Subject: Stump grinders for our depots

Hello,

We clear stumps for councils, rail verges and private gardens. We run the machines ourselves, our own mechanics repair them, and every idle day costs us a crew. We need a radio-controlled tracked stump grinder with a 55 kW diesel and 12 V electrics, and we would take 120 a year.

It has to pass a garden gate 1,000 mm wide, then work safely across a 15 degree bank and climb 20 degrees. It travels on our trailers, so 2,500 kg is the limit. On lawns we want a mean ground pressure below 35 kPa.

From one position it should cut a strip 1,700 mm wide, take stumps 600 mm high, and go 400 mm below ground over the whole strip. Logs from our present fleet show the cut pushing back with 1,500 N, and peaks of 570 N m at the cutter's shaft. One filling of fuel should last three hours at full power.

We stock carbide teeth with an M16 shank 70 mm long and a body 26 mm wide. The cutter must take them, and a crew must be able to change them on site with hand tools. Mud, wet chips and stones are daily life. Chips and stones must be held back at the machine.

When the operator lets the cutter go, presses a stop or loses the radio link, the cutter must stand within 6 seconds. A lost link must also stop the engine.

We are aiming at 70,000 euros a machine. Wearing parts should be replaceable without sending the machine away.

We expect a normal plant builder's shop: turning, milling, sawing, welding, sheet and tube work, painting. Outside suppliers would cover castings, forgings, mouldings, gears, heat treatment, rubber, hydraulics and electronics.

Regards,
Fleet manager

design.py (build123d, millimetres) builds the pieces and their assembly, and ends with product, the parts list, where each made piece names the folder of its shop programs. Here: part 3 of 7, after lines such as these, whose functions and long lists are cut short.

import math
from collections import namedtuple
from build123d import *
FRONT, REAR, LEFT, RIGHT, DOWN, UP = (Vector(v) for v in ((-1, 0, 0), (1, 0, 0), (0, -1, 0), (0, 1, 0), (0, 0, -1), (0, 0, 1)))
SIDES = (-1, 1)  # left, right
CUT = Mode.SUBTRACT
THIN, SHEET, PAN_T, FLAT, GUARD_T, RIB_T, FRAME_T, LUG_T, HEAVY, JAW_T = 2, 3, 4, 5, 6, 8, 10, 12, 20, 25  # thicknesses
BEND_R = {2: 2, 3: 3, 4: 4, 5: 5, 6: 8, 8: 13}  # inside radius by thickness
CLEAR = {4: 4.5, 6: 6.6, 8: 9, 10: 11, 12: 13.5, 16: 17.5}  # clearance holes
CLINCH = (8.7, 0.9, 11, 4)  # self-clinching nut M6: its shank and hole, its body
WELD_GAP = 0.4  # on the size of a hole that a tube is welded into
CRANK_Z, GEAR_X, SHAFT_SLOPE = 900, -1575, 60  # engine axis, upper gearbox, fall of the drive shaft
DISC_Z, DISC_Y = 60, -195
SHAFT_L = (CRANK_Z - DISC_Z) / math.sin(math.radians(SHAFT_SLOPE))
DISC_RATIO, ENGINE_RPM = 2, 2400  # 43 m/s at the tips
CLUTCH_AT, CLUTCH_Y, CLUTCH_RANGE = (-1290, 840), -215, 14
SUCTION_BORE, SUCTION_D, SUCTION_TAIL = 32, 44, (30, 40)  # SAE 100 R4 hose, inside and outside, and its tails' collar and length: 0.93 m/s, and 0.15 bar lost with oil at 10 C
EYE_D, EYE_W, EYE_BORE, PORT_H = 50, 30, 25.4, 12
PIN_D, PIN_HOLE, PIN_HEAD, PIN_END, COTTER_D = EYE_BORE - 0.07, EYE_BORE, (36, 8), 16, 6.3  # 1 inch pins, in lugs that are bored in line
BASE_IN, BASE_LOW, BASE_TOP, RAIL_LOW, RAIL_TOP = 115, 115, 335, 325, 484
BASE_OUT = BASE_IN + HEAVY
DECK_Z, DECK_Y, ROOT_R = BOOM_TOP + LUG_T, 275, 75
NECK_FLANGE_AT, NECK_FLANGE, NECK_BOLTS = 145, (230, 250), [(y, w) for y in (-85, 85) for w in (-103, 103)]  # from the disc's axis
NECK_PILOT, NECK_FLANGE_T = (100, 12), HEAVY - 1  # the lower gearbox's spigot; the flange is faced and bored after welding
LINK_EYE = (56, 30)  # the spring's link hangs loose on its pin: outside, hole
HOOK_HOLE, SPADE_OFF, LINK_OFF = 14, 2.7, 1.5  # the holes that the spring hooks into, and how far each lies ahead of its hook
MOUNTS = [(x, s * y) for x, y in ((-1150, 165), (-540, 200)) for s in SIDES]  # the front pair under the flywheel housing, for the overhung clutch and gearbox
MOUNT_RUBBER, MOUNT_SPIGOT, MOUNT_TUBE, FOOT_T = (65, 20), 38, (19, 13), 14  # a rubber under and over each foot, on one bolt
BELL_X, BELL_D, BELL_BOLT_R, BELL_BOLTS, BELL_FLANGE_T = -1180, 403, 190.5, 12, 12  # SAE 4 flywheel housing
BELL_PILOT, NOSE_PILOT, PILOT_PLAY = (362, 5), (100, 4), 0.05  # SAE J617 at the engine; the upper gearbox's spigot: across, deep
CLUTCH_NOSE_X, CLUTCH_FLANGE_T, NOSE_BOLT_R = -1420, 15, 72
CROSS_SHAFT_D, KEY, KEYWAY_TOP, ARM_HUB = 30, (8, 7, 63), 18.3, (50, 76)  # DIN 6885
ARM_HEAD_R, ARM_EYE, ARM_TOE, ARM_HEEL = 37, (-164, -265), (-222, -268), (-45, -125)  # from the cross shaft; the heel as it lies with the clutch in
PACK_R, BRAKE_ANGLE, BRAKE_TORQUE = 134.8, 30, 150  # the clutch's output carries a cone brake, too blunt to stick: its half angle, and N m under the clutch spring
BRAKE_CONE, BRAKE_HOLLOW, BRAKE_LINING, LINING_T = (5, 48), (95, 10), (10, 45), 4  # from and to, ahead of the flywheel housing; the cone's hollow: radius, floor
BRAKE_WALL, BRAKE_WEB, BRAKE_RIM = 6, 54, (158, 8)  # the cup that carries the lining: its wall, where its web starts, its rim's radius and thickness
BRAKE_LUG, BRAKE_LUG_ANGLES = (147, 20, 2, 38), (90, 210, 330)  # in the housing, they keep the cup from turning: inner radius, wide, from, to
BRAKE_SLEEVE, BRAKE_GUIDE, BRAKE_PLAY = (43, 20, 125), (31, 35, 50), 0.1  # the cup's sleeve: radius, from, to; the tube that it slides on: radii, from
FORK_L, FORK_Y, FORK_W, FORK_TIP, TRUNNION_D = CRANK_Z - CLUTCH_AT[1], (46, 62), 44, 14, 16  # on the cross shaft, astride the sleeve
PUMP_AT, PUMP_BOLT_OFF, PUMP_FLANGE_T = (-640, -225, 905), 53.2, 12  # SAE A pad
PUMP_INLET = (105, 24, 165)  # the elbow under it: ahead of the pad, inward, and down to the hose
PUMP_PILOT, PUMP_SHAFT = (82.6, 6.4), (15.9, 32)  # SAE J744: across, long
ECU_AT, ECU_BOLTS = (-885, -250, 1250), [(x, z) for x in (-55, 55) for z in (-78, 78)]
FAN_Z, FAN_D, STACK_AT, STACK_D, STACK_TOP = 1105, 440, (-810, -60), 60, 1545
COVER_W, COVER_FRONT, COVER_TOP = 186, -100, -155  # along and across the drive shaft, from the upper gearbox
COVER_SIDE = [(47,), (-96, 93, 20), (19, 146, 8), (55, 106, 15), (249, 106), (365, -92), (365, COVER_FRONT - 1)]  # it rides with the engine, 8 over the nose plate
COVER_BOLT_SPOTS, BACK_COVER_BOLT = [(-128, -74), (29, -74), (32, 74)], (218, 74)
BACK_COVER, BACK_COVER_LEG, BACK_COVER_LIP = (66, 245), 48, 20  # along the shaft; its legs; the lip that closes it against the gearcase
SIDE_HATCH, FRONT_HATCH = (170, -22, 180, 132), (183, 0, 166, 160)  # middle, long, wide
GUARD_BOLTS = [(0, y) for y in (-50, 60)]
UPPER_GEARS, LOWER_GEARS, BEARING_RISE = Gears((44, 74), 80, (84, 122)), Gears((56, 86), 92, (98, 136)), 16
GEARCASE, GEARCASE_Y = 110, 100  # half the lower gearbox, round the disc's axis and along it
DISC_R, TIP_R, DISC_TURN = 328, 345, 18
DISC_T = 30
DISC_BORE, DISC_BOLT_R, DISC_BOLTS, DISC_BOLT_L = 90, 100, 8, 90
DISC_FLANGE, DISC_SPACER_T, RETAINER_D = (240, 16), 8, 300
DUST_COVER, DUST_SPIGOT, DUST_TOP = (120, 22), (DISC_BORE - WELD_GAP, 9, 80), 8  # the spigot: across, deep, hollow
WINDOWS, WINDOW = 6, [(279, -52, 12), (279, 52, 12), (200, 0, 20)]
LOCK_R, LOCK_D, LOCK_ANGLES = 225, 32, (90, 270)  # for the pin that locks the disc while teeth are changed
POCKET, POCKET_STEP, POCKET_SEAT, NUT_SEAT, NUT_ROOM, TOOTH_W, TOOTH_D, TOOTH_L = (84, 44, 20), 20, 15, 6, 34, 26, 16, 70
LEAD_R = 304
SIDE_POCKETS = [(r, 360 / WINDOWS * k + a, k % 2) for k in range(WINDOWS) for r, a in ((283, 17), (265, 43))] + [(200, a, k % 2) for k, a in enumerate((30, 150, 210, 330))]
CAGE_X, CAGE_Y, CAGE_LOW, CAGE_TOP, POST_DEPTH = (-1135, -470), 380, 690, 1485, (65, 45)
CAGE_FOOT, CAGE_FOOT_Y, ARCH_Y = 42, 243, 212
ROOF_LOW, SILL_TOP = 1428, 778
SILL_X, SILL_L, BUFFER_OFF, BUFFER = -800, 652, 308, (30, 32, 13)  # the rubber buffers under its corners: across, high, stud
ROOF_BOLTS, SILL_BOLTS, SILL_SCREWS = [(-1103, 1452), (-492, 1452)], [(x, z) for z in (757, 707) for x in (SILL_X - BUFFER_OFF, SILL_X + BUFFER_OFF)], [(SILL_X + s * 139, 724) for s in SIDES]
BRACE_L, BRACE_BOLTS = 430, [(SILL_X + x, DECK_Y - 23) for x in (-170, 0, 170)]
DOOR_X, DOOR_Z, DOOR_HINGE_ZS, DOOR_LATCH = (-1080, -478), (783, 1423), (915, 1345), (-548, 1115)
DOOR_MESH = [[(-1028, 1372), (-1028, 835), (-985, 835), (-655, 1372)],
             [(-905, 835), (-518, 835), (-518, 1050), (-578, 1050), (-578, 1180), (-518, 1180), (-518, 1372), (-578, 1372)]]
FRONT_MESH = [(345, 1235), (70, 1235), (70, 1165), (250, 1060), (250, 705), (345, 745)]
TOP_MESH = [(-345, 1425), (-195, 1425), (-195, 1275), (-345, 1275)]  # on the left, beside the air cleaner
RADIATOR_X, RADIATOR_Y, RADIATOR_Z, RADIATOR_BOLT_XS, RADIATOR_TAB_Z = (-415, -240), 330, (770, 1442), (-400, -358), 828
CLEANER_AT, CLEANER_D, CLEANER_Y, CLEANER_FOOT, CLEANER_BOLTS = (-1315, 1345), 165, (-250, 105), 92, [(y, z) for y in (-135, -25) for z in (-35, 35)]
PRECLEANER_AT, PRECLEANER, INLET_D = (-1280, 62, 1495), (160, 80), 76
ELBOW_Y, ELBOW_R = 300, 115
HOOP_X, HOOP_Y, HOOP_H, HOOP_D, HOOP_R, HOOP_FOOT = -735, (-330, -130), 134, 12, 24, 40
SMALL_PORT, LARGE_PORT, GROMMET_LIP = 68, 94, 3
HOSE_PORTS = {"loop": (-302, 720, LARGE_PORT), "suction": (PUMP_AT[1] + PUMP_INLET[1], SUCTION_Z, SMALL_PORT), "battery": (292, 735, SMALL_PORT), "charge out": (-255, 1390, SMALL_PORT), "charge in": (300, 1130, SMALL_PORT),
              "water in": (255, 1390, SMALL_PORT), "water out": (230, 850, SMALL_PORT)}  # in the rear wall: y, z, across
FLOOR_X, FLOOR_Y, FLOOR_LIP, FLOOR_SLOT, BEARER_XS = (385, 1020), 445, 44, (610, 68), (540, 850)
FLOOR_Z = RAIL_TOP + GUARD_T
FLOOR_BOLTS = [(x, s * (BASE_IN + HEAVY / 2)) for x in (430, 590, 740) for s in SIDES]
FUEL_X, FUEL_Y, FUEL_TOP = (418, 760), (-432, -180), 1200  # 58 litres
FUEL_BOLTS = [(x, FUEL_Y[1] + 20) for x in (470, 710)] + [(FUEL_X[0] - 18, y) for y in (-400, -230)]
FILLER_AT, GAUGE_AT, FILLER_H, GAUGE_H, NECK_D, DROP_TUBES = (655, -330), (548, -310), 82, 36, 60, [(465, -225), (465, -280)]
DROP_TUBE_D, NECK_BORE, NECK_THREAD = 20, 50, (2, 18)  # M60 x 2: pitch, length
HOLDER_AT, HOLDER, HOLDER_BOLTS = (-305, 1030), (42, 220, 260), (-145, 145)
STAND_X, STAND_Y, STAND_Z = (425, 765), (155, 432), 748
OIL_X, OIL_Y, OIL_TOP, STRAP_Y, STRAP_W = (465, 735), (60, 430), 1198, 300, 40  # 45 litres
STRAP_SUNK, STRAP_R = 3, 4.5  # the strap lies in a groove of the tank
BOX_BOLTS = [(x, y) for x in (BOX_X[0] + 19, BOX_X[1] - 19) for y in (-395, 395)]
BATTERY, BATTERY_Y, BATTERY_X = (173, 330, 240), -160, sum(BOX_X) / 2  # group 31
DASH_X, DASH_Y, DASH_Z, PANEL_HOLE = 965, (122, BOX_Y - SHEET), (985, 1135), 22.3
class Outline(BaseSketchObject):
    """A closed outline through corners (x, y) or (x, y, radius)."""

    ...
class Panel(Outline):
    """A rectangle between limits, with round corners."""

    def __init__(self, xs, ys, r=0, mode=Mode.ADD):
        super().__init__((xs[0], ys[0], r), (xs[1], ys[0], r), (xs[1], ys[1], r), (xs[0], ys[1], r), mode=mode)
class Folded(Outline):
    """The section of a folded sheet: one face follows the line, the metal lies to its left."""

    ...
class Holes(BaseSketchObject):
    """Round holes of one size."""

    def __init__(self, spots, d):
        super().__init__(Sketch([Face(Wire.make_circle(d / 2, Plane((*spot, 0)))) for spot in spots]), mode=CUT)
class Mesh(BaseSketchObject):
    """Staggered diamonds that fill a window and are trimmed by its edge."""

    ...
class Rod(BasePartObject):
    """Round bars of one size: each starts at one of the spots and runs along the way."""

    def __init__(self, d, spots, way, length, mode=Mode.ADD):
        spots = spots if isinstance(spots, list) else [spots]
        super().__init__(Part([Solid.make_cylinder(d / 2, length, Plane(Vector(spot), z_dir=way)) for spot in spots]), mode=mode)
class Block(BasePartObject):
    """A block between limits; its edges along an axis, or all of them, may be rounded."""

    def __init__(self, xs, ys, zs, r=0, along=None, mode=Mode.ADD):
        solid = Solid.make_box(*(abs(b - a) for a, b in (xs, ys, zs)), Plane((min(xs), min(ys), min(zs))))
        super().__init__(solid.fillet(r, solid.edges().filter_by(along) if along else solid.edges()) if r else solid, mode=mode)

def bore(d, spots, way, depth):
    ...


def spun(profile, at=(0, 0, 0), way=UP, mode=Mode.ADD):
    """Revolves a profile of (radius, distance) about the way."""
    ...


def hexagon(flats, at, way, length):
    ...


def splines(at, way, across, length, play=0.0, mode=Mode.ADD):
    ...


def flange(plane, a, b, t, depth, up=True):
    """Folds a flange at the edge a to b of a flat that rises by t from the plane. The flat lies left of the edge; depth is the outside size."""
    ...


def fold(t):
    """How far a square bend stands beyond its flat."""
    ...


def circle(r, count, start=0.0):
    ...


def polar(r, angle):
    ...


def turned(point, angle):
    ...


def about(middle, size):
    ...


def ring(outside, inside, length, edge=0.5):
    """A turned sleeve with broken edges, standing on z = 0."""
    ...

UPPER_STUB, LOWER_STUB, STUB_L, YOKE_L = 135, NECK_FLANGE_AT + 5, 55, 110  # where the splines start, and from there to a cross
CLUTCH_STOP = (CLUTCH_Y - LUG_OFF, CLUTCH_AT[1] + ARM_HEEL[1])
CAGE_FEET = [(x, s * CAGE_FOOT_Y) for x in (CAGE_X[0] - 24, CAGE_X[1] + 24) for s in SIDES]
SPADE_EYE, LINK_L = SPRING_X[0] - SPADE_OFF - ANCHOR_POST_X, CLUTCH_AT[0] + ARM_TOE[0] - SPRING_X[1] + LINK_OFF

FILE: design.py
def make_clutch_arm():
    """The origin is the clutch's cross shaft. The cylinder draws the heel to its stop bolt and the clutch in; without oil the spring throws it out and puts the brake on."""
    heel = [turned((ARM_HEEL[0], ARM_HEEL[1] + dz), -CLUTCH_RANGE) for dz in (-22, 22)]
    (x, z), (toe_x, toe_z) = ARM_EYE, ARM_TOE
    with BuildPart() as arm:
        with BuildSketch(Plane.XZ):
            Outline(polar(ARM_HEAD_R, 137), (-163, -122, 50), (x - 24, z + 30, 10), (toe_x - 25, toe_z + 26, 22), (toe_x - 25, toe_z - 26, 22), (x + 25, z - 27, 22), (-116, -145, 12), *heel, polar(ARM_HEAD_R, -58))
            Circle(ARM_HEAD_R)
            Holes([(0, 0)], ARM_HUB[0] + WELD_GAP)
            Holes([ARM_EYE, ARM_TOE], PIN_HOLE)
        extrude(amount=LUG_T / 2, both=True)
    return arm.part


def make_spring_link():
    """The origin is its pin in the arm's toe. The spring hooks into its nose and draws the eye against the pin."""
    eye = (0.1 - (LINK_EYE[1] - PIN_D) / 2, 0)
    with BuildPart() as link:
        with BuildSketch(Plane.XZ):
            with Locations(eye):
                Circle(LINK_EYE[0] / 2)
            SlotCenterPoint((-LINK_L / 2, 0), (0, 0), 32)
            Holes([eye], LINK_EYE[1])
            Holes([(-LINK_L, 0)], HOOK_HOLE)
        extrude(amount=EYE_W / 2, both=True)
    return link.part


def make_arm_hub():
    with BuildPart() as hub:
        add(ring(ARM_HUB[0], CROSS_SHAFT_D + 0.04, ARM_HUB[1], 1))
        Block((0, KEYWAY_TOP), about(0, KEY[0]), (0, ARM_HUB[1]), mode=CUT)
        bore(8, (0, 0, ARM_HUB[1] / 2), RIGHT, ARM_HUB[0])
    return hub.part


def make_key():
    with BuildPart() as key:
        Block((CROSS_SHAFT_D / 2 - 4, CROSS_SHAFT_D / 2 - 4 + KEY[1]), about(0, KEY[0]), about(0, KEY[2]), KEY[0] / 2 - 0.01, Axis.X)
    return key.part


def make_set_screw():
    with BuildPart() as screw:
        Rod(8, (0, 0, 0), DOWN, 10)
        with BuildSketch():
            RegularPolygon(2, 6, major_radius=False)
        extrude(amount=-4, mode=CUT)
    return screw.part


def make_stop_post():
    with BuildPart() as post:
        with BuildSketch(Plane.YZ):
            Outline((-28, DECK_Z), (28, DECK_Z), (20, CLUTCH_STOP[1] + 22, 10), (-20, CLUTCH_STOP[1] + 22, 10))
            Holes([(0, CLUTCH_STOP[1])], CLEAR[12])
        extrude(amount=HEAVY)
    return post.part


# ================================================================ engine, clutch, gearboxes and shaft (bought)
BELL_SPOTS = circle(BELL_BOLT_R, BELL_BOLTS, 15)
NOSE_SPOTS = circle(NOSE_BOLT_R, 4, 45)
PUMP_SPOTS = [(PUMP_AT[1], PUMP_AT[2] + s * PUMP_BOLT_OFF) for s in SIDES]
FOOT_Z = DECK_Z + SHEET + MOUNT_RUBBER[1]
INLET_X = CAGE_X[0] + 45
TURBO_AT = (-990, 180, CLEANER_AT[1])
COMPRESSOR_R, TURBINE_R = 72, 62


def spigot(across, deep, at, way, inside=0):
    """Centres a flange in a bore of that size."""
    r = (across - PILOT_PLAY) / 2
    spun([(inside / 2, 0), (r, 0), (r, deep - 1), (r - 1, deep), (inside / 2, deep)], at, way)


def hose_tail(at, way):
    """Leaves an elbow's corner: a collar, and the barbed tail that the suction hose is clamped over."""
    collar, r = SUCTION_TAIL[0], SUCTION_BORE / 2
    spun([(0, 0), (SUCTION_D / 2 - 2, 0), (SUCTION_D / 2 - 2, collar), (r, collar), (r, collar + SUCTION_TAIL[1]), (r - 3, collar + SUCTION_TAIL[1]), (r - 3, collar), (0, collar)], at, way)


def make_engine():
    axis = (BELL_X, 0, CRANK_Z)
    with BuildPart() as engine:
        Block((-1090, -575), (-135, 135), (790, 1150), 25, Axis.X)  # crankcase
        Block((-1000, -600), (-125, 125), (645, 800), 30)  # sump
        Block((-1070, -590), (-115, 115), (1140, 1255), 15, Axis.Z)  # head
        Block((-1050, -610), (-85, 85), (1235, 1315), 22)  # rocker cover
        Rod(BELL_D, axis, REAR, 105)  # flywheel housing
        Block((PUMP_AT[0], -575), (-295, -100), (830, 980), 30, Axis.X)  # timing case with the pump's pad
        for x, y in MOUNTS:
            s = math.copysign(1, y)
            Block(about(x, 76), (y - s * 72, y + s * 38), (FOOT_Z, FOOT_Z + FOOT_T), 8, Axis.Z)
            Block((max(x - 48, BELL_X + 2), x + 30), (y - s * 70, y - s * 36), (FOOT_Z + 1, 830))
        Rod(105, (-1080, 185, 850), REAR, 230)  # starter
        Rod(55, (-1060, 200, 920), REAR, 130)
        Rod(135, (-740, 215, 1020), REAR, 160)  # alternator
        Block((-700, -620), (100, 200), (990, 1050))
        Rod(90, (-720, -185, 1030), UP, 150)  # oil filter
        Rod(80, (-1010, -190, 960), UP, 170)  # fuel filter
        for x, z in ((-720, 1160), (-1010, 1110)):
            Block(about(x, 60), (-200, -100), about(z, 30))
        Rod(64, (-1005, 140, 1195), REAR, 385)  # exhaust manifold
        Rod(56, (TURBO_AT[0] + 110, 140, 1195), Vector(0, TURBO_AT[1] - 140, TURBO_AT[2] - 1195), 130)
        spun([(0, 0), (COMPRESSOR_R, 0, 20), (COMPRESSOR_R, 55, 20), (30, 55), (30, 80), (TURBINE_R, 80, 20), (TURBINE_R, 140, 20), (32, 140), (32, 215, 25), (0, 215)], TURBO_AT, REAR)  # turbocharger
        with BuildLine() as duct:  # from the intake elbow to the compressor
            FilletPolyline(*[(x, y, TURBO_AT[2]) for x, y in ((INLET_X - 25, ELBOW_Y), (INLET_X + 32, ELBOW_Y), (INLET_X + 62, TURBO_AT[1]), (TURBO_AT[0] + 10, TURBO_AT[1]))], radius=40)
        with BuildSketch(Plane((INLET_X - 25, ELBOW_Y, TURBO_AT[2]), z_dir=REAR)):
            Circle(INLET_D / 2 - 2.1)
        sweep(path=duct.line)
        Block((TURBO_AT[0] + 68, TURBO_AT[0] + 160), (TURBO_AT[1] + 70, TURBO_AT[1] + 72), about(TURBO_AT[2], 150), 20, Axis.Y)  # heat shield
        Rod(14, [(TURBO_AT[0] + 110, TURBO_AT[1] + 40, TURBO_AT[2] + 25 * s) for s in SIDES], RIGHT, 35)
        Rod(150, (STACK_AT[0], -200, 1388), RIGHT, 310)  # catalyst
        Rod(56, (STACK_AT[0], TURBO_AT[1], TURBO_AT[2]), Vector(0, -110, 40), 120)
        Rod(STACK_D, (*STACK_AT, 1400), UP, STACK_TOP - 1400)
        Block(about(ECU_AT[0], 150), (ECU_AT[1], ECU_AT[1] + 18), about(ECU_AT[2], 185))  # the controller's bracket
        Block(about(ECU_AT[0], 50), (ECU_AT[1] + 10, -100), (1190, 1230))
        spun([(0, -20), (70, -20), (70, 22), (45, 22), (45, 85), (0, 85)], (-575, 0, FAN_Z), REAR)  # water pump and fan
        for k in range(7):
            with BuildSketch(Plane(Pos(-507, 0, FAN_Z) * Rot(360 * k / 7, 0, 0) * Rot(0, 0, 70) * Rot(90, 0, 0))):
                Outline((-18, 35), (18, 35), (48, FAN_D / 2 - 6, 15), (-48, FAN_D / 2 - 6, 15))
            extrude(amount=2, both=True)
        bore(BELL_PILOT[0], axis, REAR, 80)
        for across, deep in (PUMP_PILOT, PUMP_SHAFT):
            bore(across, PUMP_AT, REAR, deep + 1)
        bore(70.1, axis, REAR, 570)
        bore(10, [(BELL_X, y, CRANK_Z + z) for y, z in BELL_SPOTS], REAR, 24)
        bore(10, [(PUMP_AT[0], *p) for p in PUMP_SPOTS], REAR, 24)
        bore(6, [(ECU_AT[0] + x, ECU_AT[1], ECU_AT[2] + z) for x, z in ECU_BOLTS], RIGHT, 18)
        bore(MOUNT_SPIGOT, [(*p, FOOT_Z) for p in MOUNTS], UP, FOOT_T)
    return engine.part


def make_crankshaft():
    """With its flywheel, whose six lugs take the clutch pack."""
    with BuildPart() as crank:
        spun([(0, 45), (135, 45), (135, 8), (175, 8), (175, 79.8), (35, 79.8), (35, 569.8), (0, 569.8)], (BELL_X, 0, CRANK_Z), REAR)
        for k in range(6):
            Rod(20, (BELL_X + 8, polar(135, 60 * k)[0], CRANK_Z + polar(135, 60 * k)[1]), REAR, 40)
    return crank.part


def make_engine_controller():
    with BuildPart() as ecu:
        Block(about(0, 140), about(0, 180), (0, 4), 8, Axis.Z)
        Block(about(0, 130), about(0, 130), (0, 36), 6)
        bore(CLEAR[6], [(*p, 0) for p in ECU_BOLTS], UP, 4)
    return ecu.part


def make_pump():
    """z points away from its pad."""
    with BuildPart() as pump:
        with BuildSketch():
            SlotCenterToCenter(2 * PUMP_BOLT_OFF, 32)
            Circle(46)
            Holes([(s * PUMP_BOLT_OFF, 0) for s in SIDES], CLEAR[10])
        extrude(amount=PUMP_FLANGE_T)
        for across, deep in (PUMP_PILOT, PUMP_SHAFT):  # the shaft's nine splines are left off
            spigot(across, deep, (0, 0, 0), DOWN)
        Rod(70, (0, 0, 0), UP, 65)
        Block(about(0, 120), about(0, 100), (60, 225), 28, Axis.Z)
        ahead, inward, drop = PUMP_INLET
        Rod(SUCTION_D, (-50, inward, ahead), FRONT, drop - 50 + SUCTION_D / 2 + 2)  # inlet elbow
        hose_tail((-drop, inward, ahead), DOWN)
    return pump.part


def make_clutch_housing():
    nose, (x, z), (tube_in, tube_out, tube_end), (lug_r, lug_w, lug_from, lug_to) = BELL_X - CLUTCH_NOSE_X, CLUTCH_AT, BRAKE_GUIDE, BRAKE_LUG
    with BuildPart() as bell:
        spun([(170, 0), (BELL_D / 2, 0), (BELL_D / 2, BELL_FLANGE_T), (176, BELL_FLANGE_T), (168, 60, 30), (80, 180, 15), (55, 180), (55, nose - CLUTCH_FLANGE_T), (90, nose - CLUTCH_FLANGE_T), (90, nose),
              (30.05, nose), (30.05, 222), (40.1, 222), (40.1, 198), (30.05, 198), (30.05, 160), (tube_in, 160), (tube_in, tube_end), (tube_out, tube_end), (tube_out, 160), (75, 160), (158, 52)], (BELL_X, 0, CRANK_Z), FRONT)
        spigot(*BELL_PILOT, (BELL_X, 0, CRANK_Z), REAR, 340)
        spigot(*NOSE_PILOT, (CLUTCH_NOSE_X, 0, CRANK_Z), FRONT, 70)
        with Locations(Location((BELL_X - 115, 0, CRANK_Z + 128), (0, -36, 0))):  # inspection cover
            Block(about(0, 80), about(0, 100), (-13, 12), 10, Axis.Z)
            Block(about(0, 86), about(0, 108), (12, 15), 10, Axis.Z)
            Rod(11, [(0, s * 40, 15) for s in SIDES], UP, 4)
        for k in range(6):  # ribs
            with BuildSketch(Plane(Pos(BELL_X, 0, CRANK_Z) * Rot(60 * k + 30, 0, 0))):
                Outline((-BELL_FLANGE_T, 172), (-BELL_FLANGE_T, 192), (-70, 180), (-179, 88), (-170, 80), (-56, 164))
            extrude(amount=5, both=True)
        for angle in BRAKE_LUG_ANGLES:
            with BuildSketch(Plane(Pos(BELL_X, 0, CRANK_Z) * Rot(angle, 0, 0))):
                Outline((-lug_from, lug_r), (-lug_from, 172), (-lug_to, 164), (-lug_to, lug_r))
            extrude(amount=lug_w / 2, both=True)
        for s in SIDES:
            Rod(64, (x, s * 95, z), RIGHT * s, -CLUTCH_Y - ARM_HUB[1] / 2 - 96)
        bore(CROSS_SHAFT_D + 0.1, (x, -200, z), RIGHT, 370)
        bore(CLEAR[10], [(BELL_X, y, CRANK_Z + w) for y, w in BELL_SPOTS], FRONT, BELL_FLANGE_T)
        bore(CLEAR[10], [(CLUTCH_NOSE_X, y, CRANK_Z + w) for y, w in NOSE_SPOTS], REAR, CLUTCH_FLANGE_T)
    return bell.part


def on_cone(ahead, off=0):
    """Radius and distance of a point so far ahead of the flywheel housing, on the brake's cone or so far off it."""
    angle = math.radians(BRAKE_ANGLE)
    return PACK_R - (ahead - BRAKE_CONE[0]) * math.tan(angle) + off / math.cos(angle), ahead


def make_clutch_shaft():
    """With the brake's cone, which is fast on it. The clutch pack, which the flywheel's six lugs drive and which runs free while the brake is on, is drawn as one with it."""
    nose, (hollow, floor) = BELL_X - CLUTCH_NOSE_X, BRAKE_HOLLOW
    with BuildPart() as shaft:
        spun([(0, -44), (PACK_R, -44), *map(on_cone, BRAKE_CONE), (hollow, BRAKE_CONE[1]), (hollow, floor), (30, floor), (30, nose), (0, nose)], (BELL_X, 0, CRANK_Z), FRONT)
        Rod(80, (BELL_X - 198.1, 0, CRANK_Z), FRONT, 23.8)  # bearing
        splines((CLUTCH_NOSE_X, 0, CRANK_Z), FRONT, RIGHT, 42)
        bore(20.2, [(BELL_X + 45, y, CRANK_Z + z) for y, z in circle(135, 6)], FRONT, 45)
    return shaft.part


def make_brake_lining():
    """Bonded into the cup."""
    with BuildPart() as lining:
        spun([*map(on_cone, BRAKE_LINING), *[on_cone(ahead, LINING_T) for ahead in BRAKE_LINING[::-1]]], (BELL_X, 0, CRANK_Z), FRONT)
    return lining.part


def make_brake_cup():
    """The fork pushes it back onto the cone, or draws it forward and the clutch shut. The bearing and the levers between its sleeve and the pack are left off."""
    (rim_r, rim_t), (sleeve_r, sleeve_from, sleeve_to), (lug_r, lug_w, *_) = BRAKE_RIM, BRAKE_SLEEVE, BRAKE_LUG
    mouth, back, inside, skin = BRAKE_LINING[0], BRAKE_WEB + BRAKE_WALL, BRAKE_GUIDE[1] + BRAKE_PLAY / 2, LINING_T + BRAKE_WALL
    with BuildPart() as cup:
        spun([on_cone(mouth, LINING_T), (rim_r, mouth), (rim_r, mouth + rim_t), on_cone(mouth + rim_t, skin), on_cone(back, skin), (sleeve_r, back), (sleeve_r, sleeve_to),
              (inside, sleeve_to), (inside, sleeve_from), (sleeve_r, sleeve_from), (sleeve_r, BRAKE_WEB), on_cone(BRAKE_WEB, LINING_T)], (BELL_X, 0, CRANK_Z), FRONT)
        for s in SIDES:
            Rod(TRUNNION_D, (CLUTCH_AT[0], s * FORK_Y[1], CRANK_Z), LEFT * s, FORK_Y[1] - inside - 1)
        for angle in BRAKE_LUG_ANGLES:
            with BuildSketch(Plane(Pos(BELL_X, 0, CRANK_Z) * Rot(angle, 0, 0))):
                Panel((-mouth - rim_t, -mouth), (lug_r - 1, rim_r))
            extrude(amount=lug_w / 2 + BRAKE_PLAY, both=True, mode=CUT)
    return cup.part


def make_cross_shaft():
    """With its fork. z runs along it from the middle of the arm's hub, outward; x points up."""
    with BuildPart() as shaft:
        Rod(CROSS_SHAFT_D, (0, 0, ARM_HUB[1] / 2), DOWN, ARM_HUB[1] / 2 - CLUTCH_Y + 169.8)
        add(make_key(), mode=CUT)
        with BuildSketch(*[Plane.XY.offset(CLUTCH_Y + s * sum(FORK_Y) / 2) for s in SIDES]):
            Circle(FORK_W / 2)
            Panel((0, FORK_L + FORK_TIP), about(0, FORK_W))
            SlotCenterPoint((FORK_L + FORK_TIP, 0), (FORK_L - 1, 0), TRUNNION_D + BRAKE_PLAY, mode=CUT)
        extrude(amount=(FORK_Y[1] - FORK_Y[0]) / 2, both=True)
    return shaft.part


def bevel_gear(gears, angle, hub, end):
    """The pitch cone of a bevel gear, from the apex along the gear's axis, with its shaft and bearings."""
    ((a0, r0), (a1, r1)), (near, far) = (polar(cone, angle - 0.6) for cone in gears.teeth), gears.bearings
    return [(0, a0), (r0, a0), (r1, a1), (max(r1 - 8, hub), a1 + 4), (hub, a1 + 4 + (r1 - 8 <= hub)),
            (hub, near), (hub + BEARING_RISE, near), (hub + BEARING_RISE, far), (hub, far), (hub, end), (0, end)]


def shaft_way(gears, hub, way, length):
    """The room of a gear's shaft and bearings in its case."""
    near, far = gears.bearings
    bore(2 * hub + 0.1, (0, 0, 0), way, length)
    bore(2 * (hub + BEARING_RISE) + 0.1, way * (near - 0.1), way, far - near + 0.2)


GEAR_NOSE = CLUTCH_NOSE_X - GEAR_X
INPUT_WAY = Vector(polar(1, 180 - SHAFT_SLOPE)[0], 0, polar(1, 180 - SHAFT_SLOPE)[1])  # toward the engine, seen from the drive shaft


def upper_flange_spots():
    return [INPUT_WAY * GEAR_NOSE + RIGHT * y + INPUT_WAY.cross(RIGHT) * z for y, z in NOSE_SPOTS]


def make_upper_gearcase():
    """x runs down the drive shaft, z points back."""
    half = COVER_W / 2 - SHEET
    with BuildPart() as case:
        with BuildSketch(Plane.XZ):
            Outline((-146, -92, 12), (-146, 10, 20), (-85, 85, 20), (52, 94, 15), (85, 50, 15), (85, -92, 12))
        extrude(amount=half, both=True)
        Rod(112, (0, 0, 0), REAR, UPPER_STUB - 5)
        Rod(110, (0, 0, 0), INPUT_WAY, GEAR_NOSE)
        Rod(176, INPUT_WAY * GEAR_NOSE, -INPUT_WAY, 18)
        Sphere(UPPER_GEARS.room, mode=CUT)
        shaft_way(UPPER_GEARS, 22.5, REAR, UPPER_STUB)
        shaft_way(UPPER_GEARS, 27.5, INPUT_WAY, GEAR_NOSE)
        bore(NOSE_PILOT[0], INPUT_WAY * GEAR_NOSE, -INPUT_WAY, NOSE_PILOT[1] + 1)
        bore(10, upper_flange_spots(), -INPUT_WAY, 18)
        for s in SIDES:
            bore(12, [(u, s * half, w) for u, w in COVER_BOLT_SPOTS], LEFT * s, 22)
    return case.part


def make_upper_input():
    with BuildPart() as shaft:
        spun(bevel_gear(UPPER_GEARS, 90 - SHAFT_SLOPE / 2, 27.5, GEAR_NOSE - 0.5), way=INPUT_WAY)
        splines(INPUT_WAY * GEAR_NOSE, -INPUT_WAY, RIGHT, 46, 0.05, CUT)
    return shaft.part


def make_upper_output():
    with BuildPart() as shaft:
        spun(bevel_gear(UPPER_GEARS, 90 - SHAFT_SLOPE / 2, 22.5, UPPER_STUB), way=REAR)
        splines((UPPER_STUB, 0, 0), REAR, RIGHT, STUB_L)
    return shaft.part


SLIP_AT, SLIP_L, PLUNGE = 500, 150, 35  # the sleeve's mouth, the splines in it, and how far they slide each way


def universal_joint(start, s):
    """A yoke that is clamped on a gearbox's splines, its cross, and the cross's other fork."""
    cross = start + s * YOKE_L
    Rod(58, (start + s * 2, 0, 0), REAR * s, 66)
    Block((start + s * 12, start + s * 40), about(0, 44), (0, 36), 6, Axis.Y)
    hexagon(17, (start + s * 26, 22, 24), RIGHT, 7)  # pinch bolt
    Block((start + s * 60, cross + s * 18), about(0, 88), about(0, 38), 16, Axis.Y)
    Block((cross - s * 18, cross + s * 50), about(0, 38), about(0, 88), 16, Axis.Z)
    Block((cross - s * 30, cross + s * 30), about(0, 58), about(0, 58), mode=CUT)
    Rod(24, (cross, -45, 0), RIGHT, 90)
    Rod(23, (cross, 0, -45), UP, 90)
    Rod(6, (cross, 0, 0), Vector(0, -1, -s), 30)  # grease nipple
    splines((start, 0, 0), REAR * s, RIGHT, STUB_L + 3, 0.05, CUT)


def make_drive_shaft():
    """The upper joint, and the tube with its splined sleeve."""
    with BuildPart() as shaft:
        Rod(64, (SLIP_AT, 0, 0), FRONT, SLIP_AT - UPPER_STUB - YOKE_L - 40)
        universal_joint(UPPER_STUB, 1)
        splines((SLIP_AT, 0, 0), FRONT, RIGHT, SLIP_L + PLUNGE, 0.05, CUT)
    return shaft.part


def make_slip_yoke():
    """The lower joint, and the splined bar that slides in the drive shaft as the engine moves on its mounts."""
    start = SHAFT_L - LOWER_STUB
    with BuildPart() as yoke:
        Rod(50, (SLIP_AT + PLUNGE, 0, 0), REAR, start - YOKE_L - 40 - SLIP_AT - PLUNGE)
        splines((SLIP_AT + PLUNGE, 0, 0), FRONT, RIGHT, SLIP_L + PLUNGE)
        universal_joint(start, -1)
    return yoke.part


DISC_FACE = -DISC_Y - DISC_T / 2 - DISC_SPACER_T  # the output flange's face, left of the middle


def make_lower_gearcase():
    """The origin lies on the disc's axis; x runs down the drive shaft."""
    g = GEARCASE
    with BuildPart() as case:
        with BuildSketch(Plane.XZ):
            half = [(-NECK_FLANGE_AT, 70), (-g, 70), (40 - g, g), (g - 45, g, 20), (g, g - 45, 20)]
            Outline(*half, *[(u, -w, *r) for u, w, *r in half[::-1]])
        extrude(amount=GEARCASE_Y, both=True)
        Block((-NECK_FLANGE_AT, 22 - NECK_FLANGE_AT), *(about(0, size) for size in NECK_FLANGE), 20, Axis.X)
        spigot(*NECK_PILOT, (-NECK_FLANGE_AT, 0, 0), FRONT, 70)
        Rod(140, (0, 0, 0), LEFT, DISC_FACE - DISC_FLANGE[1] - 1)
        Rod(130, (0, 0, 0), RIGHT, GEARCASE_Y + 5)
        Sphere(LOWER_GEARS.room, mode=CUT)
        shaft_way(LOWER_GEARS, 25, FRONT, NECK_FLANGE_AT)
        shaft_way(LOWER_GEARS, 35, LEFT, DISC_FACE)
        bore(16, [(-NECK_FLANGE_AT, *p) for p in NECK_BOLTS], REAR, 22)
        for s in SIDES:
            bore(12, [(u, y, s * g) for u, y in GUARD_BOLTS], DOWN * s, 20)
    return case.part


def make_lower_input():
    with BuildPart() as shaft:
        spun(bevel_gear(LOWER_GEARS, math.degrees(math.atan(1 / DISC_RATIO)), 25, LOWER_STUB), way=FRONT)
        splines((-LOWER_STUB, 0, 0), FRONT, RIGHT, STUB_L)
    return shaft.part


def make_lower_output():
    """In the disc's coordinates: z points left from the disc's middle."""
    face, (d, t) = -DISC_T / 2 - DISC_SPACER_T, DISC_FLANGE
    with BuildPart() as shaft:
        spun(bevel_gear(LOWER_GEARS, math.degrees(math.atan(DISC_RATIO)), 35, DISC_FACE), (0, 0, DISC_Y))
        Rod(d, (0, 0, face), DOWN, t)
        Rod(DISC_BORE - 0.08, (0, 0, face), UP, DISC_SPACER_T + DISC_T - 4)
        bore(CLEAR[16], [(*p, face) for p in circle(DISC_BOLT_R, DISC_BOLTS)], DOWN, t)
    return shaft.part


def make_gearbox_guard():
    g = GEARCASE
    with BuildPart() as guard:
        with BuildSketch(Plane.XZ):
            Folded([(-95, g), (g - 43, g), (g + 2, g - 45), (g + 2, 45 - g), (g - 43, -g), (-95, -g)], RIB_T)
        extrude(amount=GEARCASE_Y + 5, both=True)
        bore(CLEAR[12], [(u, y, -2 * g) for u, y in GUARD_BOLTS], UP, 4 * g)
    return guard.part


# ================================================================ shaft covers
def hatch_spots(hatch):
    return [(hatch[0] + s * (hatch[2] / 2 - 14), hatch[1]) for s in SIDES]


def make_shaft_cover():
    """Left side, front and top in one."""
    half, face, top = COVER_W / 2, Plane.XY.offset(COVER_FRONT), COVER_TOP + fold(SHEET)
    with BuildPart() as cover:
        with BuildSketch(Plane.YZ.offset(top)):
            Folded([(-half, 160), (-half, COVER_FRONT), (half - SHEET, COVER_FRONT)], SHEET)
        extrude(amount=600)
        with BuildSketch(Plane.XZ):
            Outline((top, COVER_FRONT - 1), (top, *COVER_SIDE[0]), *COVER_SIDE[1:])
        extrude(amount=half + 1, both=True, mode=Mode.INTERSECT)
        flange(face, (top, half - SHEET), (top, 10 - half), SHEET, COVER_SIDE[0][0] - COVER_FRONT)
        bore(CLEAR[12], [(u, -half, w) for u, w in COVER_BOLT_SPOTS], RIGHT, SHEET)
        bore(CLEAR[6], (BACK_COVER_BOLT[0], -half, BACK_COVER_BOLT[1]), RIGHT, SHEET)
        bore(CLINCH[0], [(u, -half, w) for u, w in hatch_spots(SIDE_HATCH)], RIGHT, SHEET)
        bore(CLINCH[0], [(u, y, COVER_FRONT) for u, y in hatch_spots(FRONT_HATCH)], UP, SHEET)
        Block(about(SIDE_HATCH[0], 120), (-half, -half + SHEET), about(SIDE_HATCH[1], 90), 12, Axis.Y, mode=CUT)  # to grease the upper cross
        Block(about(FRONT_HATCH[0], 106), about(0, 120), (COVER_FRONT, COVER_FRONT + SHEET), 12, Axis.Z, mode=CUT)
    return cover.part


def make_shaft_cover_side():
    """Welded on: the channel is too deep for the brake."""
    with BuildPart() as side:
        with BuildSketch(Plane.XZ):
            Outline((COVER_TOP, COVER_FRONT, fold(SHEET)), (COVER_TOP, *COVER_SIDE[0]), *COVER_SIDE[1:-1], (COVER_SIDE[-1][0], COVER_FRONT))
            Holes(COVER_BOLT_SPOTS, CLEAR[12])
            Holes([BACK_COVER_BOLT], CLEAR[6])
        extrude(amount=SHEET)
    return side.part


def make_back_cover():
    """Runs up to the gearcase: its legs follow the case's corner, and its lip closes the rest."""
    half, (_, back), (top, end), leg = COVER_W / 2 - SHEET, COVER_SIDE[4], BACK_COVER, BACK_COVER_LEG
    lip = half - fold(SHEET) - 1
    with BuildPart() as cover:
        with BuildSketch(Plane.YZ.offset(top)):
            Folded([(half, back - leg), (half, back), (-half, back), (-half, back - leg)], SHEET)
        extrude(amount=end - top)
        with BuildSketch(Plane.XZ):
            Outline((top, back - leg + 24), (top, back - leg), (top + 18, back - leg))
        extrude(amount=half, both=True, mode=CUT)
        flange(Plane.XY.offset(back - SHEET), (top, lip), (top, -lip), SHEET, BACK_COVER_LIP, up=False)
        bore(CLINCH[0], (BACK_COVER_BOLT[0], -half, BACK_COVER_BOLT[1]), RIGHT, COVER_W)
    return cover.part


def hatch(size):
    with BuildPart() as lid:
        with BuildSketch():
            RectangleRounded(*size[2:], 10)
            Holes(hatch_spots((0, 0, *size[2:])), CLEAR[6])
        extrude(amount=SHEET)
    return lid.part


def make_side_hatch():
    return hatch(SIDE_HATCH)


def make_front_hatch():
    return hatch(FRONT_HATCH)


# ================================================================ cutter disc
def pocket_places(lead):
    """The left and the right pocket of each pair. Each tooth goes through its own pocket and the disc to a nut in the other."""
    pairs = [Rot(0, 0, 360 * k / WINDOWS) * Pos(LEAD_R, 0) * Rot(0, 0, 90) for k in range(WINDOWS)] if lead else [Rot(0, 0, a) * Pos(r, 0) * Rot(0, 0, 180 * inner) for r, a, inner in SIDE_POCKETS]
    return [[pair * Rot(0, turn, 0) * Pos(0, 0, DISC_T / 2) for pair in pairs] for turn in (0, 180)]


def tooth_spots():
    return [tuple((at * Pos(POCKET_STEP, 0)).position)[:2] for lead in (False, True) for side in pocket_places(lead) for at in side]


def make_disc():
    with BuildPart() as disc:
        with BuildSketch():
            Circle(DISC_R)
            with PolarLocations(0, WINDOWS):
                Outline(*WINDOW, mode=CUT)
            Holes([(0, 0)], DISC_BORE)
            Holes([polar(LOCK_R, a) for a in LOCK_ANGLES], LOCK_D)
            Holes(circle(DISC_BOLT_R, DISC_BOLTS), CLEAR[16])
            Holes(tooth_spots(), TOOTH_D + 0.5)
        extrude(amount=DISC_T / 2, both=True)
    return disc.part


def disc_plate(d, hole, t):
    with BuildPart() as plate:
        with BuildSketch():
            Circle(d / 2)
            Holes([(0, 0)], hole)
            Holes(circle(DISC_BOLT_R, DISC_BOLTS), CLEAR[16])
        extrude(amount=t)
    return plate.part


def make_disc_spacer():
    return disc_plate(DISC_FLANGE[0], DISC_BORE + 0.5, DISC_SPACER_T)


def make_disc_retainer():
    return disc_plate(RETAINER_D, DISC_BORE, FRAME_T)


def make_dust_cover():
    (d, high), (spigot, deep, hollow) = DUST_COVER, DUST_SPIGOT
    with BuildPart() as cap:
        spun([(0, high), (d / 2 - 4, high), (d / 2, high - 4), (d / 2, 0), (spigot / 2, 0), (spigot / 2, 1 - deep), (spigot / 2 - 1, -deep), (hollow / 2 + 0.3, -deep), (hollow / 2, 0.3 - deep), (hollow / 2, high - DUST_TOP), (0, high - DUST_TOP)])
    return cap.part

def pocket_blank(under=0.0):
    """The forging, with stock under its seat."""
    long, wide, high = POCKET
    lean = math.tan(math.radians(5))
    with BuildPart() as blank:
        for z in (-under, high):
            with BuildSketch(Plane.XY.offset(z)):
                RectangleRounded(long - 2 * lean * z, wide - 2 * lean * z, 12 - lean * z)
        loft()
        fillet(blank.edges().group_by(Axis.Z)[-1], 2.5)
    return blank.part


def make_pocket():
    with BuildPart() as pocket:
        add(pocket_blank())
        Block(about(POCKET_STEP, TOOTH_W + 0.2), about(0, 2 * POCKET[1]), (POCKET_SEAT, POCKET[2] + 1), mode=CUT)  # keeps the tooth from turning
        bore(NUT_ROOM, (-POCKET_STEP, 0, NUT_SEAT), UP, POCKET[2])
        bore(TOOTH_D + 0.5, [(s * POCKET_STEP, 0, 0) for s in SIDES], UP, POCKET[2])
    return pocket.part


def make_side_tooth():
    """Stands on its seat at z = 0 and cuts toward +y. The carbide's edge is bevelled."""
    with BuildPart() as tooth:
        with BuildSketch(Plane.YZ):
            Outline((-20, 0), (16, 0), (16, 12), (21, 17), (24, 36), (14, 34), (-8, 24, 12), (-20, 8))
        extrude(amount=TOOTH_W / 2, both=True)
        with BuildSketch(Plane.XZ):
            for s in SIDES:
                Outline((s * 14, 24), (s * 14, 38), (s * 4, 38))
        extrude(amount=30, both=True, mode=CUT)
        Rod(TOOTH_D, (0, 0, 0), DOWN, TOOTH_L)
    return tooth.part


def make_left_lead_tooth():
    """Cuts toward +x, and reaches out along -y over the disc's rim."""
    rim, half = DISC_R + 1.5 - LEAD_R, TOOTH_W / 2
    tip = math.sqrt(TIP_R ** 2 - (POCKET_STEP + half) ** 2) - LEAD_R
    with BuildPart() as tooth:
        with BuildSketch(Plane.YZ):
            Outline((18, 0), (18, 10), (4, 20, 8), (-tip + 8, 22), (-tip, 12), (-tip, -POCKET_SEAT - DISC_T / 2 - 2), (-rim, -POCKET_SEAT - DISC_T / 2 - 2), (-rim, 0))
        extrude(amount=half, both=True)
        with BuildSketch():
            Outline((half, -tip), (-half, -tip + 7), (-half, -tip))  # clearance behind the edge
        extrude(amount=40, both=True, mode=CUT)
        Rod(TOOTH_D, (0, 0, 0), DOWN, TOOTH_L)
    return tooth.part


def make_right_lead_tooth():
    with BuildPart() as tooth:
        add(mirror(make_left_lead_tooth(), Plane.YZ, mode=Mode.PRIVATE))
    return tooth.part


# ================================================================ engine cage
def cage_wall(plane, end):
    """Adds the corner posts and the feet to a wall's flat; the plane's normal points into the cage."""
    y, low = CAGE_Y - fold(SHEET), DECK_Z + fold(SHEET)
    flange(plane, (y, CAGE_LOW), (y, CAGE_TOP - 8), SHEET, POST_DEPTH[end])
    flange(plane, (-y, CAGE_TOP - 8), (-y, CAGE_LOW), SHEET, POST_DEPTH[end])
    for a, b in ((4 - DECK_Y, -ARCH_Y - 4), (ARCH_Y + 4, DECK_Y - 4)):
        flange(plane, (a, low), (b, low), SHEET, CAGE_FOOT + SHEET, up=False)
    for d, (x, z) in ((CLINCH[0], ROOF_BOLTS[end]), *((CLEAR[8], spot) for spot in SILL_BOLTS[end::2])):
        bore(d, (x, -CAGE_Y, z), RIGHT, 2 * CAGE_Y)
    bore(CLEAR[10], [(*p, DECK_Z) for p in CAGE_FEET[2 * end:2 * end + 2]], UP, SHEET)


def wall_corners():
    y, low = CAGE_Y - fold(SHEET), DECK_Z + fold(SHEET)
    return [(DECK_Y, low), (y, CAGE_LOW - 6), (y, CAGE_TOP - SHEET), (-y, CAGE_TOP - SHEET), (-y, CAGE_LOW - 6), (-DECK_Y, low)]


def make_front_wall():
    plane, low = Plane.YZ.offset(CAGE_X[0]), DECK_Z + fold(SHEET)
    with BuildPart() as wall:
        with BuildSketch(plane):
            arch = [(-ARCH_Y, low), (-ARCH_Y, 1030, 20), (-55, 1120, 20), (55, 1120, 20), (ARCH_Y, 1030, 20), (ARCH_Y, low)]
            Outline(*wall_corners(), *arch)
            for s in SIDES:
                Mesh([(s * y, z) for y, z in FRONT_MESH])
            Mesh(TOP_MESH)
            Holes([(ELBOW_Y, CLEANER_AT[1])], INLET_D + 30)
        extrude(amount=SHEET)
        cage_wall(plane, 0)
    return wall.part


def make_rear_wall():
    plane = Plane((CAGE_X[1], 0, 0), LEFT, FRONT)
    with BuildPart() as wall:
        with BuildSketch(plane):
            Outline(*wall_corners())
            Holes([(0, FAN_Z)], FAN_D + 40)
            for y, z, d in HOSE_PORTS.values():
                Holes([(-y, z)], d)
        extrude(amount=SHEET)
        cage_wall(plane, 1)
    return wall.part


def make_grommet(hole, t=SHEET):
    r, half = hole / 2, t / 2
    with BuildPart() as grommet:
        side = [(r, half), (r + GROMMET_LIP, half), (r + GROMMET_LIP, half + 3, 1), (r - 4, half + 3, 2)]
        spun([*side, *[(x, -z, *edge) for x, z, *edge in side[::-1]]])
    return grommet.part


def make_roof():
    y = CAGE_Y + SHEET
    with BuildPart() as roof:
        with BuildSketch(Plane.YZ.offset(CAGE_X[0])):
            Folded([(y, ROOF_LOW), (y, CAGE_TOP), (-y, CAGE_TOP), (-y, ROOF_LOW)], SHEET)
        extrude(amount=CAGE_X[1] - CAGE_X[0])
        bore(CLEAR[6], [(x, -y, z) for x, z in ROOF_BOLTS], RIGHT, 2 * y)
        bore(STACK_D + 16, (*STACK_AT, CAGE_TOP), DOWN, SHEET)
    return roof.part


def hoop_path():
    (y0, y1), top = HOOP_Y, HOOP_H - HOOP_D / 2
    return [(y0, 0), (y0, top), (y1, top), (y1, 0)]


def make_roof_hoop():
    with BuildPart() as hoop:
        with BuildLine(Plane.YZ) as path:
            FilletPolyline(*hoop_path(), radius=HOOP_R)
        with BuildSketch(Plane((0, HOOP_Y[0], 0))):
            Circle(HOOP_D / 2)
        sweep(path=path.line)
    return hoop.part


def make_hoop_foot():
    with BuildPart() as foot:
        with BuildSketch():
            Panel(about(0, HOOP_FOOT), (HOOP_Y[0] - HOOP_FOOT / 2, HOOP_Y[1] + HOOP_FOOT / 2), 10)
        extrude(amount=GUARD_T)
    return foot.part


def make_rain_cap():
    with BuildPart() as cap:
        Rod(STACK_D + 6, (0, 0, -35), UP, 42)
        Block((-70, 66), about(0, STACK_D + 12), (7, 14), 3, Axis.Z)
        Block((STACK_D / 2, 100), about(0, 22), (-14, 8), 6, Axis.Y)  # counterweight
        bore(STACK_D, (0, 0, -35), UP, 35)
    return cap.part


BUFFER_IN, BUFFER_Z = -21, CAGE_LOW - SHEET - fold(SHEET)


def make_sill():
    """The right one, about its middle; a tab at each end carries a buffer."""
    plane, low = Plane.XZ.offset(-SHEET), CAGE_LOW - SHEET
    with BuildPart() as sill:
        with BuildSketch(plane):
            Outline((-SILL_L / 2, low), (SILL_L / 2, low), (SILL_L / 2, SILL_TOP, 5), (-SILL_L / 2, SILL_TOP, 5))
            Holes(shifted(SILL_BOLTS + SILL_SCREWS, (-SILL_X, 0)), CLEAR[8])
        extrude(amount=SHEET)
        for s in SIDES:
            flange(plane, *[(x, low) for x in about(s * BUFFER_OFF, SILL_L - 2 * BUFFER_OFF)], SHEET, 40)
        bore(CLEAR[8], [(s * BUFFER_OFF, BUFFER_IN, BUFFER_Z) for s in SIDES], UP, SHEET)
    return sill.part


def make_cage_buffer():
    d, high, stud = BUFFER
    with BuildPart() as buffer:
        spun([(0, -stud), (4, -stud), (4, 0), (d / 2 - 4, 0), (d / 2, 0.6 * high, 6), (d / 2 - 2, high, 6), (0, high)])
    return buffer.part


def make_sill_stiffener():
    """A panel from the sill down to the deck: it braces the cage fore and aft, and screens the engine's feet."""
    edge = DECK_Y - CAGE_Y
    with BuildPart() as panel:
        with BuildSketch(Plane.YZ):
            Folded([(edge - 40, DECK_Z), (edge, DECK_Z), (0, CAGE_LOW), (0, SILL_TOP - 20)], SHEET)
        extrude(amount=BRACE_L / 2, both=True)
        bore(CLEAR[8], [(x - SILL_X, 0, z) for x, z in SILL_SCREWS], LEFT, SHEET)
        bore(CLEAR[10], [(x - SILL_X, y - CAGE_Y, DECK_Z) for x, y in BRACE_BOLTS], UP, SHEET)
    return panel.part


def make_cage_door():
    with BuildPart() as door:
        with BuildSketch(Plane.XZ):
            Panel(DOOR_X, DOOR_Z, 8)
            for window in DOOR_MESH:
                Mesh(window)
            Holes([DOOR_LATCH], PANEL_HOLE)
        extrude(amount=SHEET / 2, both=True)
    return door.part


def make_latch_body():
    """A quarter-turn latch; z = 0 is the door's outer face, the shut cam points along +x."""
    with BuildPart() as body:
        spun([(6.05, -14), (11, -14), (11, 0), (16, 0), (15, 5), (6.05, 5)])
    return body.part


def make_panel_nut():
    with BuildPart() as nut:
        hexagon(27, (0, 0, -SHEET), DOWN, 4)
        bore(22, (0, 0, 0), DOWN, 10)
    return nut.part


def make_latch_handle():
    with BuildPart() as handle:
        Rod(12, (0, 0, -14.1), UP, 20)
        Block(about(0, 8), about(0, 8), (-18.1, -14))
        Rod(22, (0, 0, 5.1), UP, 16)
        Block(about(0, 15), about(0, 108), (16, 28), 5)
    return handle.part


def make_latch_cam():
    with BuildPart() as cam:
        with BuildSketch(Plane.XZ):
            Folded([(-12, -18.1), (19, -18.1), (28, -2 * SHEET - 4.6), (42, -2 * SHEET - 4.6)], 4)
        extrude(amount=10, both=True)
        Block(about(0, 8.1), about(0, 8.1), (-20, -14), mode=CUT)
    return cam.part


def radiator_bolts():
    """Where its four tabs lie: a point on each, and the way in which that face looks."""
    return [(Vector(0, s * RADIATOR_Y, RADIATOR_TAB_Z), RIGHT * s) for s in SIDES] + [(Vector(0, s * (RADIATOR_Y - 50), RADIATOR_Z[1]), UP) for s in SIDES]


def make_radiator():
    (x0, x1), (z0, z1) = RADIATOR_X, RADIATOR_Z
    with BuildPart() as radiator:
        Block(RADIATOR_X, about(0, 2 * RADIATOR_Y), RADIATOR_Z, 6, Axis.X)
        Rod(FAN_D + 30, (x0, 0, FAN_Z), FRONT, 110)  # fan cowl
        bore(FAN_D + 24, (x0 + 70, 0, FAN_Z), FRONT, 190)
        with BuildSketch(Plane.YZ.offset(x1)):
            with Locations((0, (z0 + z1) / 2)):
                with GridLocations(0, 24, 1, 24):
                    Rectangle(2 * RADIATOR_Y - 70, 14)
        extrude(amount=-12, mode=CUT)
        Rod(48, (x0 + 110, 0, z1), UP, 22)  # filler cap
        for at, way in radiator_bolts():
            bore(10, [at + REAR * x for x in RADIATOR_BOLT_XS], -way, 20)
    return radiator.part


def make_radiator_tab():
    with BuildPart() as tab:
        with BuildSketch():
            end = RADIATOR_BOLT_XS[1] + 24
            Outline((CAGE_X[1], -30), (end, -30, 15), (end, 30, 15), (CAGE_X[1], 30))
            Holes([(x, 0) for x in RADIATOR_BOLT_XS], CLEAR[10])
        extrude(amount=FLAT)
    return tab.part


def make_air_cleaner():
    """The origin lies on its axis, on the machine's middle plane."""
    r, (y0, y1) = CLEANER_D / 2, CLEANER_Y
    x, y, z = Vector(PRECLEANER_AT) - Vector(CLEANER_AT[0], 0, CLEANER_AT[1])
    with BuildPart() as cleaner:
        spun([(0, y0 - 8), (42, y0 - 8), (46, y0), (r + 2, y0, 8), (r + 2, y0 + 85), (r - 2, y0 + 85), (r - 2, y1, 10), (INLET_D / 2 - 2.1, y1), (INLET_D / 2 - 2.1, y1 + 65), (0, y1 + 65)], way=RIGHT)
        for band in {spot[0] for spot in CLEANER_BOLTS}:
            Rod(CLEANER_D + 6, (0, band - 16, 0), RIGHT, 32)
            Block((50, CLEANER_FOOT), about(band, 30), about(0, 96))
            Block((-58, -18), about(band, 24), (r - 18, r + 9), 3)  # the band's latch
        Rod(7, [(a, y0 + 10, b) for a, b in circle(r + 1, 18, 10)], RIGHT, 70)  # the lid's ribs
        spun([(0, r - 4), (16, r - 4), (16, r + 14), (21, r + 18), (9, r + 44), (0, r + 44)], (0, y0 + 45, 0), DOWN)  # dust valve
        spun([(0, 30), (6, 30), (6, 52), (13, 52), (13, 90, 4), (0, 90)], (0, y1 + 17, 0), FRONT)  # restriction indicator
        Rod(INLET_D + 6, (x, y, z - 36), UP, 14)  # the pre-cleaner's clamp
        Rod(10, (x - INLET_D / 2 - 6, y - 14, z - 29), RIGHT, 28)
        for angle in (60, 180, 300):  # the lid's clips
            Rod(10, (polar(r + 3, angle)[0], y0 + 45, polar(r + 3, angle)[1]), RIGHT, 55)
        Rod(INLET_D, (x, y, 0), UP, z)
        spun([(0, 0), (PRECLEANER[0] / 2 - 8, -6), (PRECLEANER[0] / 2 + 2, 2), (PRECLEANER[0] / 2 + 2, 14), (PRECLEANER[0] / 2, 14), (PRECLEANER[0] / 2, PRECLEANER[1], 10), (0, PRECLEANER[1])], (x, y, z - 1))
        bore(8, [(CLEANER_FOOT, *p) for p in CLEANER_BOLTS], FRONT, 18)
    return cleaner.part


def make_cleaner_bracket():
    face = CLEANER_AT[0] + CLEANER_FOOT
    with BuildPart() as bracket:
        with BuildSketch(Plane.XZ.offset(-sum(y for y, _ in CLEANER_BOLTS) / 4)):
            Folded([(CAGE_X[0], 62), (face, 62), (face, -62), (CAGE_X[0], -62)], PAN_T)
        extrude(amount=80, both=True)
        bore(CLEAR[8], [(face, *p) for p in CLEANER_BOLTS], REAR, PAN_T)
    return bracket.part


def make_intake_elbow():
    x, start = CLEANER_AT[0], CLEANER_Y[1] + 35
    with BuildPart() as elbow:
        with BuildLine() as path:
            FilletPolyline((x, start), (x, ELBOW_Y), (INLET_X, ELBOW_Y), radius=ELBOW_R)
        with BuildSketch(Plane((x, start, 0), z_dir=RIGHT)):
            Circle(INLET_D / 2)
            Circle(INLET_D / 2 - 2, mode=CUT)
        sweep(path=path.line)
        Rod(20, (CAGE_X[0] - 45, ELBOW_Y, 1 - INLET_D / 2), DOWN, 15)  # plugged sensor boss
    return elbow.part


def make_hose_clamp():
    with BuildPart() as clamp:
        Cylinder(INLET_D / 2 + 0.8, 12)
        Rod(11, (INLET_D / 2 + 5.9, -14, 0), RIGHT, 28)  # worm
        Hole(INLET_D / 2)
    return clamp.part


# ================================================================ floor, tanks and cooler
STAND_BOLTS = [(x, STRAP_Y) for x in (OIL_X[0] - 19, OIL_X[1] + 19)]
BATTERY_BOLTS = [(BATTERY_X, BATTERY_Y + s * (BATTERY[1] / 2 + 21)) for s in SIDES]
FLOOR_PLANE = Plane.XY.offset(RAIL_TOP)


def make_floor():
    (x0, x1), (end, half) = FLOOR_X, FLOOR_SLOT  # the lift cylinder lies in the slot
    with BuildPart() as floor:
        with BuildSketch(FLOOR_PLANE):
            Outline((x0, -FLOOR_Y, 10), (x1, -FLOOR_Y), (x1, FLOOR_Y), (x0, FLOOR_Y, 10), (x0, half), (end, half, 20), (end, -half, 20), (x0, -half))
            Holes(FLOOR_BOLTS, CLEAR[12])
            Holes(FUEL_BOLTS + BOX_BOLTS + BATTERY_BOLTS, CLEAR[10])
        extrude(amount=GUARD_T)
        flange(FLOOR_PLANE, (FLOOR_X[1], -FLOOR_Y), (FLOOR_X[1], FLOOR_Y), GUARD_T, FLOOR_LIP, up=False)
    return floor.part


def make_floor_bearer():
    with BuildPart() as bearer:
        with BuildSketch(Plane.YZ):
            Outline((BASE_OUT, 0), (BASE_OUT, -70), (BASE_OUT + 50, -70), (FLOOR_Y - 15, -20), (FLOOR_Y - 15, 0))
        extrude(amount=RIB_T / 2, both=True)
    return bearer.part


FUEL_LOW = FLOOR_Z + FLAT


def make_fuel_tank_base():
    with BuildPart() as base:
        with BuildSketch():
            Panel((FUEL_X[0] - 33, FUEL_X[1] + 5), (FUEL_Y[0] - 6, FUEL_Y[1] + 36), 6)
            Holes(FUEL_BOLTS, CLEAR[10])
        extrude(amount=FLAT)
    return base.part


def make_fuel_tank_shell():
    (x0, x1), (y0, y1) = FUEL_X, FUEL_Y
    with BuildPart() as shell:
        with BuildSketch(Plane.XY.offset(FUEL_LOW)):
            Folded([(x0, y1), (x0, y0), (x1, y0), (x1, y1)], SHEET)
        extrude(amount=FUEL_TOP - SHEET - FUEL_LOW)
        fillet(shell.edges().filter_by(Axis.X).group_by(Axis.Y)[-1].group_by(Axis.Z)[-1], BEND_R[SHEET])
    return shell.part


def make_fuel_tank_top():
    """The top and the inner side in one."""
    (x0, x1), (y0, y1) = FUEL_X, FUEL_Y
    with BuildPart() as top:
        with BuildSketch(Plane.YZ.offset(x0)):
            Folded([(y1 + SHEET, FUEL_LOW), (y1 + SHEET, FUEL_TOP), (y0, FUEL_TOP)], SHEET)
        extrude(amount=x1 - x0)
        bore(NECK_D - 8, [(*p, FUEL_TOP) for p in (FILLER_AT, GAUGE_AT)], DOWN, SHEET)
        bore(DROP_TUBE_D + 10 + WELD_GAP, [(*p, FUEL_TOP) for p in DROP_TUBES], DOWN, SHEET)
    return top.part


def make_filler_neck():
    return ring(NECK_D, NECK_BORE, FILLER_H, 1.5)


def make_gauge_neck():
    return ring(NECK_D, NECK_BORE, GAUGE_H, 1.5)


def make_tank_cap(d, high):
    with BuildPart() as cap:
        spun([(NECK_D / 2, -14), (d / 2, -14), (d / 2, high - 14, 6), (0, high - 14), (0, 0), (NECK_D / 2, 0)])
    return cap.part


def make_drop_tube():
    """A weld-in bung with its elbow, and the tube that reaches the tank's bottom."""
    with BuildPart() as tube:
        Rod(DROP_TUBE_D + 18, (0, 0, 0), UP, 6)
        Rod(DROP_TUBE_D + 10, (0, 0, 0), DOWN, 10)
        Rod(12, (0, 0, 0), DOWN, FUEL_TOP - FUEL_LOW - 25)
        Block(about(0, 22), about(0, 22), (6, 36), 3)
        Rod(12, (0, 0, 25), FRONT, 32)
        bore(8, (0, 0, 25), DOWN, FUEL_TOP)
        bore(8, (4, 0, 25), FRONT, 40)
    return tube.part


def make_manual_holder():
    """z points away from the tank."""
    deep, wide, high = HOLDER
    with BuildPart() as holder:
        Block(about(0, wide), about(0, high), (0, deep), 14)
        Block(about(0, 60), (HOLDER_BOLTS[0] - 14, HOLDER_BOLTS[1] + 14), (0, 4), 8, Axis.Z)
        Block(about(0, wide - 8), about(0, high - 8), (4, deep - 4), 10, mode=CUT)
        bore(CLEAR[6], [(0, z, 0) for z in HOLDER_BOLTS], UP, 4)
    return holder.part


def make_holder_rail():
    with BuildPart() as rail:
        with BuildSketch():
            Panel(about(0, 60), (HOLDER_BOLTS[0] - 14, HOLDER_BOLTS[1] + 14), 8)
            Holes([(0, z) for z in HOLDER_BOLTS], 6)
        extrude(amount=-FRAME_T)
    return rail.part


STAND_WINDOW = ((STAND_X[0] + 70, STAND_X[1] - 65), (FLOOR_Z + 32, STAND_Z - 48))


def make_tank_stand():
    (x0, x1), (y0, y1) = STAND_X, STAND_Y
    with BuildPart() as stand:
        with BuildSketch(Plane.YZ.offset(x0)):
            Folded([(y1, FLOOR_Z), (y1, STAND_Z), (y0, STAND_Z)], FLAT)
        extrude(amount=x1 - x0)
        Block(STAND_WINDOW[0], STAND_Y, STAND_WINDOW[1], 10, Axis.Y, mode=CUT)
        bore(CLEAR[8], [(*p, STAND_Z) for p in STAND_BOLTS], DOWN, FLAT)
    return stand.part


def make_tank_stand_leg():
    with BuildPart() as leg:
        with BuildSketch(Plane.XZ):
            Panel(STAND_X, (FLOOR_Z, STAND_Z - FLAT))
            Panel(*STAND_WINDOW, 10, mode=CUT)
        extrude(amount=-FLAT)
    return leg.part


OIL_CAP, RETURN_FILTER, SUCTION = (655, 370), (560, 150), (370, 825)
SUCTION_X, SUCTION_VALVE_L = OIL_X[0] - 62, 48
RELIEF_RETURN = (640, 1060)
STRAP_SPAN = (OIL_X[0] + STRAP_SUNK, OIL_X[1] - STRAP_SUNK)
